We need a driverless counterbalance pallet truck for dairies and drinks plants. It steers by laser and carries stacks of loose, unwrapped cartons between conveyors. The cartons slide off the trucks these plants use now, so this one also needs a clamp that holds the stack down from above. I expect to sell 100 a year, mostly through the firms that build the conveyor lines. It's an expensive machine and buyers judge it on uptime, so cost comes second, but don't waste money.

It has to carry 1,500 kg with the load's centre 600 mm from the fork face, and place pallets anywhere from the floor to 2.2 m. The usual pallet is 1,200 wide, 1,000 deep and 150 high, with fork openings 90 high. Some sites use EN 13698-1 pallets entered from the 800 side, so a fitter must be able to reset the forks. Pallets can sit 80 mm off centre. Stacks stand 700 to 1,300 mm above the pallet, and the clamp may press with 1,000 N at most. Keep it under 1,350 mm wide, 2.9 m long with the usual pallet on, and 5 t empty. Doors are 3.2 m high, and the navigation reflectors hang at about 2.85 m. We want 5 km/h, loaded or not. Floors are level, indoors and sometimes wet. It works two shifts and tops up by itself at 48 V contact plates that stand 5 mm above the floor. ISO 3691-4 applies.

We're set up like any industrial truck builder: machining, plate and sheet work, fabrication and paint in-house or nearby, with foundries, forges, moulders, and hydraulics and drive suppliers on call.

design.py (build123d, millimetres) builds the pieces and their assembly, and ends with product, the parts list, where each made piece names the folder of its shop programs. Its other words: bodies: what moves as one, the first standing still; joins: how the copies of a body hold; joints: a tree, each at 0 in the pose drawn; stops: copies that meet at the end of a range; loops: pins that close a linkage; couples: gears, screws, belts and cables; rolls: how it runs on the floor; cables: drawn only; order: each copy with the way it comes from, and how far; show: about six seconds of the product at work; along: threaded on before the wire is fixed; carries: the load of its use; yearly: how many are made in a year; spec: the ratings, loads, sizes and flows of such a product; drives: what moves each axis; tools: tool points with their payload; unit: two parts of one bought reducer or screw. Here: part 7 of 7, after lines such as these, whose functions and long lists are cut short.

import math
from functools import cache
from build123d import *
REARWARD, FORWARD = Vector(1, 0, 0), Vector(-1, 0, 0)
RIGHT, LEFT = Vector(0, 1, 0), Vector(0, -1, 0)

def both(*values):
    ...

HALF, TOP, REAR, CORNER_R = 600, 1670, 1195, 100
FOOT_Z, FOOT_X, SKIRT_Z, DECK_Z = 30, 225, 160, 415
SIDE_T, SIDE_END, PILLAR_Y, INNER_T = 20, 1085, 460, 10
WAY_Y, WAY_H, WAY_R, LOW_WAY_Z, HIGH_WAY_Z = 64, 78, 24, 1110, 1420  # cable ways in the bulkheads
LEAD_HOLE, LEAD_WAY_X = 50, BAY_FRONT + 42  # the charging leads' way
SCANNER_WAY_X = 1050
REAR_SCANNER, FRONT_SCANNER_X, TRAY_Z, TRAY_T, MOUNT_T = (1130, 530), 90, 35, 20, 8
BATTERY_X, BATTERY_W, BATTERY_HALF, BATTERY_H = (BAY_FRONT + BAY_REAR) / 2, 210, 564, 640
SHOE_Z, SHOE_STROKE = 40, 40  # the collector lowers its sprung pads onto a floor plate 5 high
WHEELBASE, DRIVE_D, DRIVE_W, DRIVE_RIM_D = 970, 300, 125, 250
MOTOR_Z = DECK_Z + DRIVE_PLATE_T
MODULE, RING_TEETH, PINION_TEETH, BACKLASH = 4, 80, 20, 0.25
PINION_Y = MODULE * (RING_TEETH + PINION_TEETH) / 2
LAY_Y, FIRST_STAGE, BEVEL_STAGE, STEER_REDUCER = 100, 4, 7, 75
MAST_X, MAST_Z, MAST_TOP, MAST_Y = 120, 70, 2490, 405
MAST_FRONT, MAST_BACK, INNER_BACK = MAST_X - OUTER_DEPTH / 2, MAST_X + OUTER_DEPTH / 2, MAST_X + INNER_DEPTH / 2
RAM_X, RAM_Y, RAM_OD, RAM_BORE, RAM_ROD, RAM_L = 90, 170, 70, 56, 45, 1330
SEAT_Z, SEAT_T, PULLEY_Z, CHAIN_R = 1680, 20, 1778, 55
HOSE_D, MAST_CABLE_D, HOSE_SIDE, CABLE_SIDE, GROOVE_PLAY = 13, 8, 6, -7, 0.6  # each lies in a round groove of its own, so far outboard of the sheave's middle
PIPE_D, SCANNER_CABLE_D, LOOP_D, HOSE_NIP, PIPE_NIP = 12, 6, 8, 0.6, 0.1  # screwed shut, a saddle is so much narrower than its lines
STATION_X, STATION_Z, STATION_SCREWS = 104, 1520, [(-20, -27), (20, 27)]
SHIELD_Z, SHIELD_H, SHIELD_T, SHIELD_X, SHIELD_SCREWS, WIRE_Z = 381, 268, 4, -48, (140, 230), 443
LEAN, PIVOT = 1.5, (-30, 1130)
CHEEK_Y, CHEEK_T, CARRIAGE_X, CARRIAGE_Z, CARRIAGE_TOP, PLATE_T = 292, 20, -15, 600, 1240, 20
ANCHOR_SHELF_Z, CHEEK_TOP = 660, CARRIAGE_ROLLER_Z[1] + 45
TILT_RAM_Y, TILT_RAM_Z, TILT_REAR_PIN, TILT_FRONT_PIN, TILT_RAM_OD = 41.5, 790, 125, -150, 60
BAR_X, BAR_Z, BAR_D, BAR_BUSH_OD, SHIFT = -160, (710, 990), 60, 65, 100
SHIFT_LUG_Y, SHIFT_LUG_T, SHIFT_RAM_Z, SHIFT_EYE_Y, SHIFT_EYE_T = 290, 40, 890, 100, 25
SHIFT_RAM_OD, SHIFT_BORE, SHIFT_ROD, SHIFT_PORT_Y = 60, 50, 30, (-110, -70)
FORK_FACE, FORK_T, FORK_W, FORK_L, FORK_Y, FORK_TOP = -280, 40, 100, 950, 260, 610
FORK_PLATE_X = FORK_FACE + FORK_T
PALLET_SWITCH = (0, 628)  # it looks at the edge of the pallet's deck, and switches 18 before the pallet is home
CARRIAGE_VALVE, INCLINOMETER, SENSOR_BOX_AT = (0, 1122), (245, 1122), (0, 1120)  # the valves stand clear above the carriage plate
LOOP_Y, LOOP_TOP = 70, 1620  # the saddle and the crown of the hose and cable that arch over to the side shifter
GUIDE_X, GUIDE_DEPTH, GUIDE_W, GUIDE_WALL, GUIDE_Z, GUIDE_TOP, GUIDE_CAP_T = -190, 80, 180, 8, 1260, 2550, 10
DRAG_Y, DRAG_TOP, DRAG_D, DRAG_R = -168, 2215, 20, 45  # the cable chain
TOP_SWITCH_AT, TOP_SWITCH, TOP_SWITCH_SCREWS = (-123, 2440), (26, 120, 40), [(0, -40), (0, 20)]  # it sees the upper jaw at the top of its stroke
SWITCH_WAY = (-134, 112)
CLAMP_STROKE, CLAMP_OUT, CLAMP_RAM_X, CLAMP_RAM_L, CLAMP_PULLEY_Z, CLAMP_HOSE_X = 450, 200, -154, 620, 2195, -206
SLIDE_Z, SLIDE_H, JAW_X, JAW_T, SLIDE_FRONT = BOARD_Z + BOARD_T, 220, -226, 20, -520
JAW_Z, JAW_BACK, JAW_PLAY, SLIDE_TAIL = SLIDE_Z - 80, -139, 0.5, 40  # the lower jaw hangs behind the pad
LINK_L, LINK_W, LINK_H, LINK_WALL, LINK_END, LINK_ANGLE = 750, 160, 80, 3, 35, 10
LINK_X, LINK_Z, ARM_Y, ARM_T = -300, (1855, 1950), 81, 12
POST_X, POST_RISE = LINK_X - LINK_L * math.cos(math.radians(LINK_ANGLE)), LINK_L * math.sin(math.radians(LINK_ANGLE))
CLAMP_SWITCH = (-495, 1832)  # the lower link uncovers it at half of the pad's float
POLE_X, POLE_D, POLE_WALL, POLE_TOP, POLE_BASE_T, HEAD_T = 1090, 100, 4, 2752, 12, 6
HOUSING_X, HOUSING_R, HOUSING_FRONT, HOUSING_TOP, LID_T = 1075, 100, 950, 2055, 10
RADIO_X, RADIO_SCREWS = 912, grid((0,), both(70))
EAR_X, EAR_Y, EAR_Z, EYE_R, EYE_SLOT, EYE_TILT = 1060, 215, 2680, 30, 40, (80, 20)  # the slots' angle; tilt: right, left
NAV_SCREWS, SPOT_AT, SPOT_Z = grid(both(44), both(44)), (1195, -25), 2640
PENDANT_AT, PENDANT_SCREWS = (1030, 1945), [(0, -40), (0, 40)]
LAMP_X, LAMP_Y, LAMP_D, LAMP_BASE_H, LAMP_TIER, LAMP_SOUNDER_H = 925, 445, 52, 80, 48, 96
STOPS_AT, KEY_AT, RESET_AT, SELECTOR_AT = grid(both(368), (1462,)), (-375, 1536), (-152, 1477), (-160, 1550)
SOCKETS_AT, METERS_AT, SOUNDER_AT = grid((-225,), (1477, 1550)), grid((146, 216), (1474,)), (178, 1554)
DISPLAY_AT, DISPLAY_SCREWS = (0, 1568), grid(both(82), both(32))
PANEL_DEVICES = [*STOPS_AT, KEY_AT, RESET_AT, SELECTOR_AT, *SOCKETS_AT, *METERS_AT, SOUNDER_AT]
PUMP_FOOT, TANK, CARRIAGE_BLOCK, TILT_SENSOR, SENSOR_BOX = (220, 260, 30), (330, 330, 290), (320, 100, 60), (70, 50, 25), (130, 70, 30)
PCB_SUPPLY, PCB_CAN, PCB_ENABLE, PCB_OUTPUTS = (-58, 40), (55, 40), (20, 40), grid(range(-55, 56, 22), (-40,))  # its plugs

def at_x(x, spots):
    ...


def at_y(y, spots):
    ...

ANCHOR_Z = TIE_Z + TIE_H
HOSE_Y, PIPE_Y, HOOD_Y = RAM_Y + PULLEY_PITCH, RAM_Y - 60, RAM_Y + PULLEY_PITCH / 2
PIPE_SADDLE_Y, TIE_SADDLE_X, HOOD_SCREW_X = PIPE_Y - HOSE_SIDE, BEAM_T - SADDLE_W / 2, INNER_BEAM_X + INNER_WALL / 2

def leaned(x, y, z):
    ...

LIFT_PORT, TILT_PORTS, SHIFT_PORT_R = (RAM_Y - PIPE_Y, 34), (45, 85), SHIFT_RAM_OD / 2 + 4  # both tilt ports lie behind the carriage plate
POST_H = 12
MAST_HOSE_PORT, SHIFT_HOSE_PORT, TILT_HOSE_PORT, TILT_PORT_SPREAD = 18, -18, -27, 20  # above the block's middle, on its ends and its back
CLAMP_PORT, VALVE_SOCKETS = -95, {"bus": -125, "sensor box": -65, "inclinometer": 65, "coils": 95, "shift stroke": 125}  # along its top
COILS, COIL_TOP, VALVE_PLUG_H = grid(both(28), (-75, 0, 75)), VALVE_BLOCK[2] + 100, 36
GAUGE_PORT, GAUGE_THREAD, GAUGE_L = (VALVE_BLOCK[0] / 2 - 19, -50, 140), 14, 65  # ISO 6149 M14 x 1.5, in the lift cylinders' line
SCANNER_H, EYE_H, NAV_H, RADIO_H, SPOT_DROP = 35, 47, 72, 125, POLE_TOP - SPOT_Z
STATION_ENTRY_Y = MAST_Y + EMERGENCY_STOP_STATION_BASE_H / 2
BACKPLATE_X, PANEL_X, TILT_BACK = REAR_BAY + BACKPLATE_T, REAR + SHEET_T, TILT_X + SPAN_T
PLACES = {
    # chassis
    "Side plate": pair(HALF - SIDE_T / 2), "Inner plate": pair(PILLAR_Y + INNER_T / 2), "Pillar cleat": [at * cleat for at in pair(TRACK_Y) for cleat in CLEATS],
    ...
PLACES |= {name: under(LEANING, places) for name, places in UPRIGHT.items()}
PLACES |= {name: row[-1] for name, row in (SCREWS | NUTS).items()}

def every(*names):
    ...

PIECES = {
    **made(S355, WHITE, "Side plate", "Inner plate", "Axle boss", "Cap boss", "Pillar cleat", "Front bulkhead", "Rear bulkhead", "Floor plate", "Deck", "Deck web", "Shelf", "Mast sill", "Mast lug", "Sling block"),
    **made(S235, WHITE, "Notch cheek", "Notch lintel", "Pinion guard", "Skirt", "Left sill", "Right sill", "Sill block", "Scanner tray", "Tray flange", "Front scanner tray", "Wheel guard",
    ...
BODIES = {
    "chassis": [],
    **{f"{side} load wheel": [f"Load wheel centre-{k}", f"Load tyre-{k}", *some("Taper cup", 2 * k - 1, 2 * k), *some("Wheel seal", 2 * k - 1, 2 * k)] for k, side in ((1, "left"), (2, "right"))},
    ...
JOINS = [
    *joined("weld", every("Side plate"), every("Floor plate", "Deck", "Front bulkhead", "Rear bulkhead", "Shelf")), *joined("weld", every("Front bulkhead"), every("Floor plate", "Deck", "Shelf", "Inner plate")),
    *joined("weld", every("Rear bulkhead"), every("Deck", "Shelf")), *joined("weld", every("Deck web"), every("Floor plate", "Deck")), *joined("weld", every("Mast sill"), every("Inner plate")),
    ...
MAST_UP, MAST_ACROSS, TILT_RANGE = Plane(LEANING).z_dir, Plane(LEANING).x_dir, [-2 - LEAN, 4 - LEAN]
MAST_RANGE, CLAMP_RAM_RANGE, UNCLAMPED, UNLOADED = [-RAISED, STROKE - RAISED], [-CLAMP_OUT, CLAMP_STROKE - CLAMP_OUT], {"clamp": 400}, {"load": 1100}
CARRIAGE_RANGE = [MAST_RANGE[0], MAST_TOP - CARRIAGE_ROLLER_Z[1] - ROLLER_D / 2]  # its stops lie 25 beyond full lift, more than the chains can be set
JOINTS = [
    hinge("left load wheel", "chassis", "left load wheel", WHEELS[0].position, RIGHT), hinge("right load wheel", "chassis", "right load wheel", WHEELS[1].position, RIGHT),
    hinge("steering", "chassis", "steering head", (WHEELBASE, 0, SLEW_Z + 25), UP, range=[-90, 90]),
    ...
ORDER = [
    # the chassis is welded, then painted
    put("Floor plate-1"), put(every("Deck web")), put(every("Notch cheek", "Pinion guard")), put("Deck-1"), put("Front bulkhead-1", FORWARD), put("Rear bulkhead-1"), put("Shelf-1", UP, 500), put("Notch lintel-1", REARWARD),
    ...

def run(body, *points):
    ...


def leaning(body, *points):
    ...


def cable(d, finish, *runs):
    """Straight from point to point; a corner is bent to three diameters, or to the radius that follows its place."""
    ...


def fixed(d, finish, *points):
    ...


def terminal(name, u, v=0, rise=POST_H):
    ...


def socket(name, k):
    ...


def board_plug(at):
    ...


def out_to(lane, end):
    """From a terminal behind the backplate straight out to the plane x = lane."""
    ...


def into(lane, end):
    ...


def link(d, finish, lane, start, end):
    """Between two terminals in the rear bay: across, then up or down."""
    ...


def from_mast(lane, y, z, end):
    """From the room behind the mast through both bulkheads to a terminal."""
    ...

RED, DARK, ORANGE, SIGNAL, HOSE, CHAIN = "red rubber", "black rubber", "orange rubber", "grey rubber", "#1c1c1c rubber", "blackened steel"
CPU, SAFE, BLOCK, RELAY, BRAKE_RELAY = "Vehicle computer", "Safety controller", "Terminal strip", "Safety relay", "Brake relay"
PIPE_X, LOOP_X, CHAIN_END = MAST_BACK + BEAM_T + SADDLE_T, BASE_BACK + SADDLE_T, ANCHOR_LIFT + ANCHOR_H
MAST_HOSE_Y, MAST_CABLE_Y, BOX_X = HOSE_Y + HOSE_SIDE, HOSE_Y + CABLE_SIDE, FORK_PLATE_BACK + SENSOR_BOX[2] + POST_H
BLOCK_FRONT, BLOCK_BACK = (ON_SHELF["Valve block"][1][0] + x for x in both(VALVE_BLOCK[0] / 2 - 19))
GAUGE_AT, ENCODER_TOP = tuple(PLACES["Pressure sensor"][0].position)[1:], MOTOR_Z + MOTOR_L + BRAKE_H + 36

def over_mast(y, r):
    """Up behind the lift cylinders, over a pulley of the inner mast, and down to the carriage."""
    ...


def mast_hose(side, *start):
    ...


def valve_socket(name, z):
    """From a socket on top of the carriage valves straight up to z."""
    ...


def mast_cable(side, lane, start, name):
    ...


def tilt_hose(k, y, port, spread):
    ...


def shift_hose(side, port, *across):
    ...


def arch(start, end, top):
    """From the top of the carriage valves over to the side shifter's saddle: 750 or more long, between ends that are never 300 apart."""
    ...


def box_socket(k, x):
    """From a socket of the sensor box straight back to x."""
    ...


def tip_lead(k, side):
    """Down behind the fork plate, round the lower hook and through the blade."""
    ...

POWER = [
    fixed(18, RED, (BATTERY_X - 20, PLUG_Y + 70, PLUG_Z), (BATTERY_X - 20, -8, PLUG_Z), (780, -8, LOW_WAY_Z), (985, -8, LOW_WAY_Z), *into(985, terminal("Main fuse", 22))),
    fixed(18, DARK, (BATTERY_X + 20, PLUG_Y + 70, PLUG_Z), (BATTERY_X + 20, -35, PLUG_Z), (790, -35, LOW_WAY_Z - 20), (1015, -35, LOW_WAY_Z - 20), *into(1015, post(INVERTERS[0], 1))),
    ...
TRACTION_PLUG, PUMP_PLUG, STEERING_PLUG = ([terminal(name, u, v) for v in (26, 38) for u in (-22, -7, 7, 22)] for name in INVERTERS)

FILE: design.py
PANEL_BACK = {at: (PANEL_X - 44, *at) for at in PANEL_DEVICES} | {at: (PANEL_X - 46, *at) for at in STOPS_AT} | {DISPLAY_AT: (PANEL_X - 20, *DISPLAY_AT)}
IN_THE_BAY = [
    (socket("Converter", 3), socket(BLOCK, 7)), (socket(BLOCK, 0), socket(CPU, 17)), (socket(BLOCK, 1), socket(SAFE, 17)), (socket(CPU, 16), socket(SAFE, 12)),
    (socket(BLOCK, 2), socket(RELAY, 2)), (socket(SAFE, 20), socket(RELAY, 1)), (socket(RELAY, 0), board_plug(PCB_SUPPLY)),
    (terminal("Branch fuses", 0), PANEL_BACK[KEY_AT]), (PANEL_BACK[KEY_AT], PUMP_PLUG[4]), (PUMP_PLUG[5], TRACTION_PLUG[4]), (TRACTION_PLUG[5], STEERING_PLUG[4]),
    (socket(CPU, 0), PUMP_PLUG[0]), (PUMP_PLUG[1], TRACTION_PLUG[1]), (TRACTION_PLUG[0], STEERING_PLUG[0]), (STEERING_PLUG[1], board_plug(PCB_CAN)),
    (socket(SAFE, 0), PUMP_PLUG[3]), (socket(SAFE, 1), TRACTION_PLUG[3]), (socket(SAFE, 5), STEERING_PLUG[3]), (socket(SAFE, 4), terminal("Main contactor", 0, 26, 0)), (socket(SAFE, 11), board_plug(PCB_ENABLE)),
    (socket(CPU, 5), terminal("Charge contactor", 0, 26, 0)),
    *[(socket(name, k), PANEL_BACK[at]) for name, k, at in ((SAFE, 6, STOPS_AT[0]), (SAFE, 10, STOPS_AT[1]), (SAFE, 7, RESET_AT), (SAFE, 13, SELECTOR_AT), ("Converter", 2, KEY_AT), (BLOCK, 4, METERS_AT[0]), (BLOCK, 5, METERS_AT[1]),
                                                           (CPU, 1, SOCKETS_AT[0]), (CPU, 9, SOCKETS_AT[1]), (CPU, 15, SOUNDER_AT), (CPU, 14, DISPLAY_AT))],
]
UP_THE_POLE = [  # socket, place in the pole, way on
    (10, (0, 0), [(POLE_X, 0, POLE_TOP + HEAD_T)]), (11, (16, 0), [(POLE_X + 16, 0, SPOT_Z), (SPOT_AT[0] - 28, 0, SPOT_Z)]),
    *[(k, (0, 16 * s), [(POLE_X, 16 * s, EAR_Z), (POLE_X, 90 * s, EAR_Z), (EAR_X, 160 * s, EAR_Z), (EAR_X, EAR_Y * s, EAR_Z)]) for k, s in ((12, -1), (13, 1))],
]
SIGNALS = [
    *[link(5, SIGNAL, 995 + 4.2 * k, *ends) for k, ends in enumerate(IN_THE_BAY)],
    *[fixed(6, SIGNAL, *out_to(POLE_X + u, socket(CPU, k)), (POLE_X + u, v, socket(CPU, k)[2]), *rest) for k, (u, v), rest in UP_THE_POLE],
    fixed(6, SIGNAL, *out_to(HOUSING_FRONT + 25, socket(CPU, 8)), (HOUSING_FRONT + 25, -250, 1635), (HOUSING_FRONT + 25, 0, 1635), (HOUSING_FRONT + 25, 0, 1780), (RADIO_X, 0, 1840), (RADIO_X, 0, HOUSING_TOP - LID_T - RADIO_H)),
    *[fixed(5, SIGNAL, (LAMP_X, s * LAMP_Y, TOP - 20), (LAMP_X, s * LAMP_Y, 1622), (985, s * LAMP_Y, 1622), (985, socket(CPU, k)[1], 1622), *into(985, socket(CPU, k))) for k, s in ((2, -1), (3, 1))],
    fixed(6, DARK, (PANEL_X + 20, *SOCKETS_AT[0]), (PANEL_X + 48, *SOCKETS_AT[0]), (PANEL_X + 10, -235, 1380), (PANEL_X + 10, -235, 1103, 24), (PANEL_X + 10, -285, 1103, 24), (PANEL_X + 10, -275, 1700, 25),
          (PENDANT_AT[0], -150, 1700, 60), (PENDANT_AT[0], -121, 1790), (PENDANT_AT[0], -121, PENDANT_AT[1] - 68)),
    link(6, SIGNAL, 988, socket(BRAKE_RELAY, 0), TRACTION_PLUG[2]), link(5, SIGNAL, 1000, socket(BRAKE_RELAY, 2), socket(SAFE, 22)),  # the brake relay's feed, and its coil and feedback
    fixed(6, SIGNAL, *out_to(1002, socket(BRAKE_RELAY, 1)), (1002, -102, socket(BRAKE_RELAY, 1)[2]), (1002, -102, 775), (1002, -66, 775)),  # brake
    fixed(6, SIGNAL, *out_to(980, TRACTION_PLUG[6]), (980, 0, TRACTION_PLUG[6][2]), (980, 0, ENCODER_TOP)),  # motor encoder
    fixed(6, SIGNAL, *out_to(1130, socket(SAFE, 15)), *at_y(-15, [(1130, 880), (960, 880), (960, ENCODER_TOP)])),
    fixed(6, SIGNAL, *out_to(994, STEERING_PLUG[6]), (994, STEERING_PLUG[6][1], 1030), (994, -PINION_Y, 1030), (994, -PINION_Y, MOTOR_Z + 310)),  # steering motor's sensor
    fixed(5, SIGNAL, (BLOCK_BACK + GAUGE_L, *GAUGE_AT), (820, *GAUGE_AT), (820, GAUGE_AT[0], 1436), (820, -42, 1436), (1042, -42, 1436), *into(1042, socket(SAFE, 19))),  # pressure sensor
    fixed(5, SIGNAL, *at_y(0, [(BATTERY_X + 12, SKIRT_Z), (BATTERY_X + 12, 302), (LEAD_WAY_X + 12, 302), (LEAD_WAY_X + 12, LOW_WAY_Z)]), (780, 45, LOW_WAY_Z), (988, 45, LOW_WAY_Z), (988, 45, 1480), *into(988, socket(CPU, 7))),  # collector
    fixed(6, SIGNAL, *out_to(1000, socket(SAFE, 16)), (1000, PINION_Y, socket(SAFE, 16)[2]), (1000, PINION_Y, 700), (WHEELBASE, PINION_Y, 620), (WHEELBASE, PINION_Y, MOTOR_Z + 110)),
    *[fixed(6, SIGNAL, (1083, s * 555, 72), (SCANNER_WAY_X, s * 561, 72), (SCANNER_WAY_X, s * 561, socket(SAFE, k)[2]), *into(SCANNER_WAY_X, socket(SAFE, k))) for k, s in ((8, -1), (9, 1))],
    *[fixed(5, DARK, *out_to(915 + 6 * k, board_plug(plug)), (915 + 6 * k, 12 + 6 * k, 1380), (915 + 6 * k, 12 + 6 * k, 1446), (800 - 6 * k, 12 + 6 * k, 1446), (800 - 6 * k, at.Y, 1610), (at.X, at.Y + 12, 1610), (at.X, at.Y + 12, at.Z + VALVE_PLUG_H))
      for k, (plug, at) in enumerate(zip(PCB_OUTPUTS, (place.position for place in PLACES["Valve plug"])))],
    fixed(SCANNER_CABLE_D, SIGNAL, (FRONT_SCANNER_X + 52, 0, 66), (160, 0, 66), (160, PIPE_SADDLE_Y + CABLE_SIDE, 60),
          *at_y(PIPE_SADDLE_Y + CABLE_SIDE, [(250, 60), (250, 230), (PIPE_X, 350), (PIPE_X, 1446)]), (300, 0, 1446), *from_mast(1010, 0, 1446, socket(SAFE, 2))),
    *[fixed(6, SIGNAL, (STATION_X, s * (MAST_Y + 43), STATION_Z), *at_y(s * STATION_ENTRY_Y, [(STATION_X, STATION_Z), (STATION_X, 1446), (330, 1446)]), (330, y, 1446),
             *from_mast(1018, y, 1446, socket(SAFE, k))) for k, s, y in ((14, -1, -7), (3, 1, 7))],
    fixed(6, DARK, (MAST_FRONT - 25, -MAST_Y, WIRE_Z), *at_y(4 - PILLAR_Y, [(MAST_FRONT - 25, WIRE_Z), (320, WIRE_Z), (320, 1436)]), (320, -21, 1436), *from_mast(1026, -21, 1436, socket(SAFE, 18))),
    cable(1.5, "bright steel", run("chassis", (MAST_FRONT - 25, 20 - MAST_Y, WIRE_Z + 30)), run("carriage", (MAST_FRONT - 25, 20 - MAST_Y, CARRIAGE_TOP - 30))),  # draw wire
    mast_cable(-1, 1034, socket(CPU, 6), "bus"), mast_cable(1, 1050, socket(RELAY, 0), "coils"),
    cable(4, SIGNAL, leaning("tilt frame", *valve_socket("inclinometer", 1255), (-20, INCLINOMETER[0], 1255), (-20, *INCLINOMETER), (TILT_BACK + TILT_SENSOR[2] + POST_H, *INCLINOMETER))),
    cable(4, SIGNAL, leaning("tilt frame", *valve_socket("shift stroke", 1215), *at_x(TILT_BACK + 7, [(178, 1215), (178, 930), (-90, 930), (-90, SHIFT_RAM_Z)]), (BAR_X + SHIFT_RAM_OD / 2, -90, SHIFT_RAM_Z))),
    cable(LOOP_D, DARK, arch(VALVE_SOCKETS["sensor box"], LOOP_Y + CABLE_SIDE, LOOP_TOP - 30), leaning("shifter", (LOOP_X, LOOP_Y + CABLE_SIDE, 1190), (-140, 30, 1190), *box_socket(7, -140)[::-1])),
    tip_lead(0, -1), tip_lead(3, 1),
    cable(4, SIGNAL, leaning("shifter", *box_socket(1, BOX_X + 15), (BOX_X + 15, -10, 1055), (-199, -10, 1055), (-199, *PALLET_SWITCH), (FORK_PLATE_X + 28, *PALLET_SWITCH))),
    cable(4, SIGNAL, leaning("shifter", *box_socket(5, BOX_X + 15), (BOX_X + 15, -10, 1180), *at_y(-8, [(CLAMP_HOSE_X, 1180), (CLAMP_HOSE_X, GUIDE_Z + 20), (CLAMP_RAM_X - 18, GUIDE_Z + 20)]))),  # clamp stroke
    cable(4, SIGNAL, leaning("shifter", *box_socket(6, -122), (-122, SWITCH_WAY[1], 1135), *[(*SWITCH_WAY, z) for z in (1200, 1290)],
                             *[(TOP_SWITCH_AT[0], GUIDE_W / 2 + 4, z) for z in (1380, TOP_SWITCH_AT[1] - TOP_SWITCH[1] / 2)])),
    cable(5, SIGNAL, leaning("shifter", *box_socket(4, CLAMP_RAM_X + 12), *at_y(DRAG_Y, [(CLAMP_RAM_X + 12, 1135), (CLAMP_RAM_X + 12, 1290), (-126, 1340)]))),
    cable(DRAG_D, "#23211c plastic", leaning("shifter", (-126, DRAG_Y, 1340)), leaning("clamp ram", (-126, DRAG_Y, DRAG_TOP, DRAG_R), (-126 - 2 * DRAG_R, DRAG_Y, DRAG_TOP, DRAG_R)), leaning("clamp slide", (-126 - 2 * DRAG_R, DRAG_Y, SLIDE_Z + 10))),
    cable(5, SIGNAL, leaning("clamp slide", (-126 - 2 * DRAG_R, DRAG_Y, CLAMP_SWITCH[1]), (CLAMP_SWITCH[0], DRAG_Y, CLAMP_SWITCH[1]), (CLAMP_SWITCH[0], -ARM_Y - 37, CLAMP_SWITCH[1]))),
]
# Oil: tank, pump, valve block; from there steel pipes to the lift cylinders, and a pressure and a return hose over the mast to the carriage valves.
OIL_LINES = [
    fixed(32, HOSE, (545, 220, 1275), (545, -155, 1275), (658, -155, 1290)), fixed(16, HOSE, (742, -155, 1322), (800, -155, 1322), (800, -350, 1322), (BLOCK_BACK, -350, 1322)),
    fixed(16, HOSE, (BLOCK_BACK, -420, 1260), (826, -420, 1260), (826, -20, 1260), (790, 130, 1470), (790, 220, 1470)),
    *[fixed(PIPE_D, "zinc steel", (BLOCK_FRONT, y, 1398), (x, y, 1398), (x, s * 40, 1398), (330, s * 40, 1398),
            *at_y(s * PIPE_Y, [(PIPE_X, 1398), (PIPE_X, 350), (250, 230), (250, 60), (RAM_X, 60), (RAM_X, MAST_Z + LIFT_PORT[1])])) for s, x, y in ((-1, 520, -340), (1, 540, -310))],
    mast_hose(-1, (BLOCK_FRONT, -400, 1360), (505, -400, 1360), (505, -300, 1418), (505, -48, 1418)), mast_hose(1, (BLOCK_FRONT, -430, 1340), (535, -430, 1340), (535, -430, 1418), (535, 48, 1418)),
    *[tilt_hose(k, y, port, spread) for k, y in enumerate(both(TILT_RAM_Y)) for port, spread in zip(TILT_PORTS, both(TILT_PORT_SPREAD))],
    shift_hose(-1, SHIFT_PORT_Y[0], (-185, SHIFT_RAM_Z)), shift_hose(1, SHIFT_PORT_Y[1], (185, 950), (SHIFT_PORT_Y[1], 950)),
    cable(LOOP_D, HOSE, arch(CLAMP_PORT, LOOP_Y + HOSE_SIDE, LOOP_TOP), leaning("shifter", (LOOP_X, LOOP_Y + HOSE_SIDE, 1205), *at_y(0, [(CLAMP_HOSE_X, 1205), (CLAMP_HOSE_X, GUIDE_Z + 40), (CLAMP_RAM_X - 28, GUIDE_Z + 40)]))),
]
CHAINS = [
    *[cable(16, CHAIN, run("chassis", (RAM_X + CHAIN_R, y, ANCHOR_Z + CHAIN_END)), over_mast(y, CHAIN_R), run("carriage", (RAM_X - CHAIN_R, y, ANCHOR_SHELF_Z + PLATE_T + CHAIN_END))) for y in both(RAM_Y)],
    cable(16, CHAIN, leaning("shifter", (CLAMP_RAM_X, -CHAIN_R, GUIDE_Z + CHAIN_END)), leaning("clamp ram", *[(CLAMP_RAM_X, y, CLAMP_PULLEY_Z + CHAIN_R, CHAIN_R) for y in both(CHAIN_R)]),
          leaning("clamp slide", (CLAMP_RAM_X, CHAIN_R, JAW_Z + JAW_T + CHAIN_END))),
]
CABLES = [*CHAINS, *POWER, *SIGNALS, *OIL_LINES]

product = {
    "name": "Laser-guided counterbalanced pallet truck with top clamp",
    "yearly": 100,
    "pieces": PIECES,
    "bodies": BODIES,
    "joins": JOINS,
    "joints": JOINTS,
    "stops": [
        *[{"joint": "mast", "at": end, "between": ["Lift rod-1", "Lift barrel-1"]} for end in MAST_RANGE],
        {"joint": "carriage", "at": CARRIAGE_RANGE[1], "between": ["Carriage roller-2", "Carriage stop-1"]},
        *[{"joint": "tilt", "at": end, "between": ["Tilt rod-1", "Tilt barrel-1"]} for end in TILT_RANGE],
        *[{"joint": "collector", "at": end, "between": ["Charging shoe-1", "Charging contacts-1"]} for end in (0, SHOE_STROKE)],
        *[{"joint": "side shift", "at": end, "between": ["Shift rod-1", "Shift barrel-1"]} for end in both(SHIFT)],
        *[{"joint": "clamp ram", "at": end, "between": ["Clamp rod-1", "Clamp barrel-1"]} for end in CLAMP_RAM_RANGE],
        {"joint": "pad float", "at": -LINK_ANGLE, "between": ["Clamp link-1", "Link stop-1"]}, {"joint": "pad float", "at": 0, "between": ["Pad board-1", "Link stop-1"]},
    ],

    "loops": [
        *[{"between": [f"tilt rod {k + 1}", "tilt frame"], "at": list(leaned(TILT_FRONT_PIN, y, TILT_RAM_Z)), "axis": list(RIGHT)} for k, y in enumerate(both(TILT_RAM_Y))],
        {"between": ["upper link", "pad"], "at": list(leaned(POST_X, 0, LINK_Z[1] + POST_RISE)), "axis": list(RIGHT)},
    ],
    "couples": [
        {"follows": "layshaft", "drive": "traction", "ratio": BEVEL_STAGE, "between": ["Gearbox layshaft-1", "Gearbox output-1"], "unit": True},
        {"follows": "traction rotor", "drive": "layshaft", "ratio": -FIRST_STAGE, "between": ["Gearbox input-1", "Gearbox layshaft-1"], "unit": True},
        *[{"follows": name, "drive": "steering", "ratio": -RING_TEETH / PINION_TEETH, "between": [f"Steering pinion-{k}", "Ring gear-1"]} for k, name in ((1, "motor pinion"), (2, "encoder pinion"))],
        {"follows": "carriage", "drive": "mast", "ratio": 1, "cable": True},
        {"follows": "clamp ram", "drive": "clamp", "ratio": 0.5, "cable": True},
    ],
    "drives": [
        {"joint": "traction", "by": ["Traction stator-1", "Traction rotor-1"], "rated": 380, "peak": 900, "speed": 640, "brake": True},
        {"joint": "steering", "by": ["Steering motor-1", "Steering motor shaft-1"], "rated": 430, "peak": 800, "speed": 45},
        {"joint": "mast", "by": ["Lift barrel-1", "Lift rod-1"], "rated": 64000, "peak": 78000, "speed": 100, "brake": True},
        {"joint": "tilt", "by": ["Tilt barrel-1", "Tilt rod-1"], "rated": 17000, "peak": 21000, "speed": 2, "brake": True},
        {"joint": "side shift", "by": ["Shift barrel-1", "Shift rod-1"], "rated": 16000, "peak": 20000, "speed": 50, "brake": True},
        # The cylinder only lifts, through the chain; the pad presses with 500 to 800 N of its own and the slide's weight
        {"joint": "clamp", "by": ["Clamp barrel-1", "Clamp rod-1"], "rated": 2000, "peak": 3000, "speed": 100, "brake": True},
        {"joint": "collector", "by": ["Charging contacts-1", "Charging shoe-1"], "rated": 150, "peak": 250, "speed": 20, "brake": True},
    ],
    "tools": [{"on": "Fork-1", "at": list(leaned(FORK_FACE - 600, 0, FORK_TOP)), "payload_kg": 1500}],
    "rolls": {"along": list(FORWARD), "wheels": [["traction", "Drive tyre-1"], ["left load wheel", "Load tyre-1"], ["right load wheel", "Load tyre-2"]], "driven_by": "traction"},
    "carries": [{"on": every("Fork"), "newtons": 14700}],
    "cables": CABLES,
    "order": ORDER,
    "show": [
        {"move": {"traction": -240}, "seconds": 1.2},
        {"move": {"mast": 600, "tilt": 2, "steering": 60}, "seconds": 1.4},
        {"move": {"side shift": 80, "steering": 0}, "seconds": 0.8},
        {"move": {"mast": -247, "tilt": -LEAN}, "seconds": 1.5},
        {"move": {**UNCLAMPED, "pad float": -LINK_ANGLE}, "seconds": 0.8},
        {"move": {"traction": 160, "load": math.radians(400) * DRIVE_D / 2}, "seconds": 1.5},
        {"move": {"collector": SHOE_STROKE - 5}, "seconds": 0.6},
    ],
    "spec": {"grams": 3800000, "volts": 48},
}
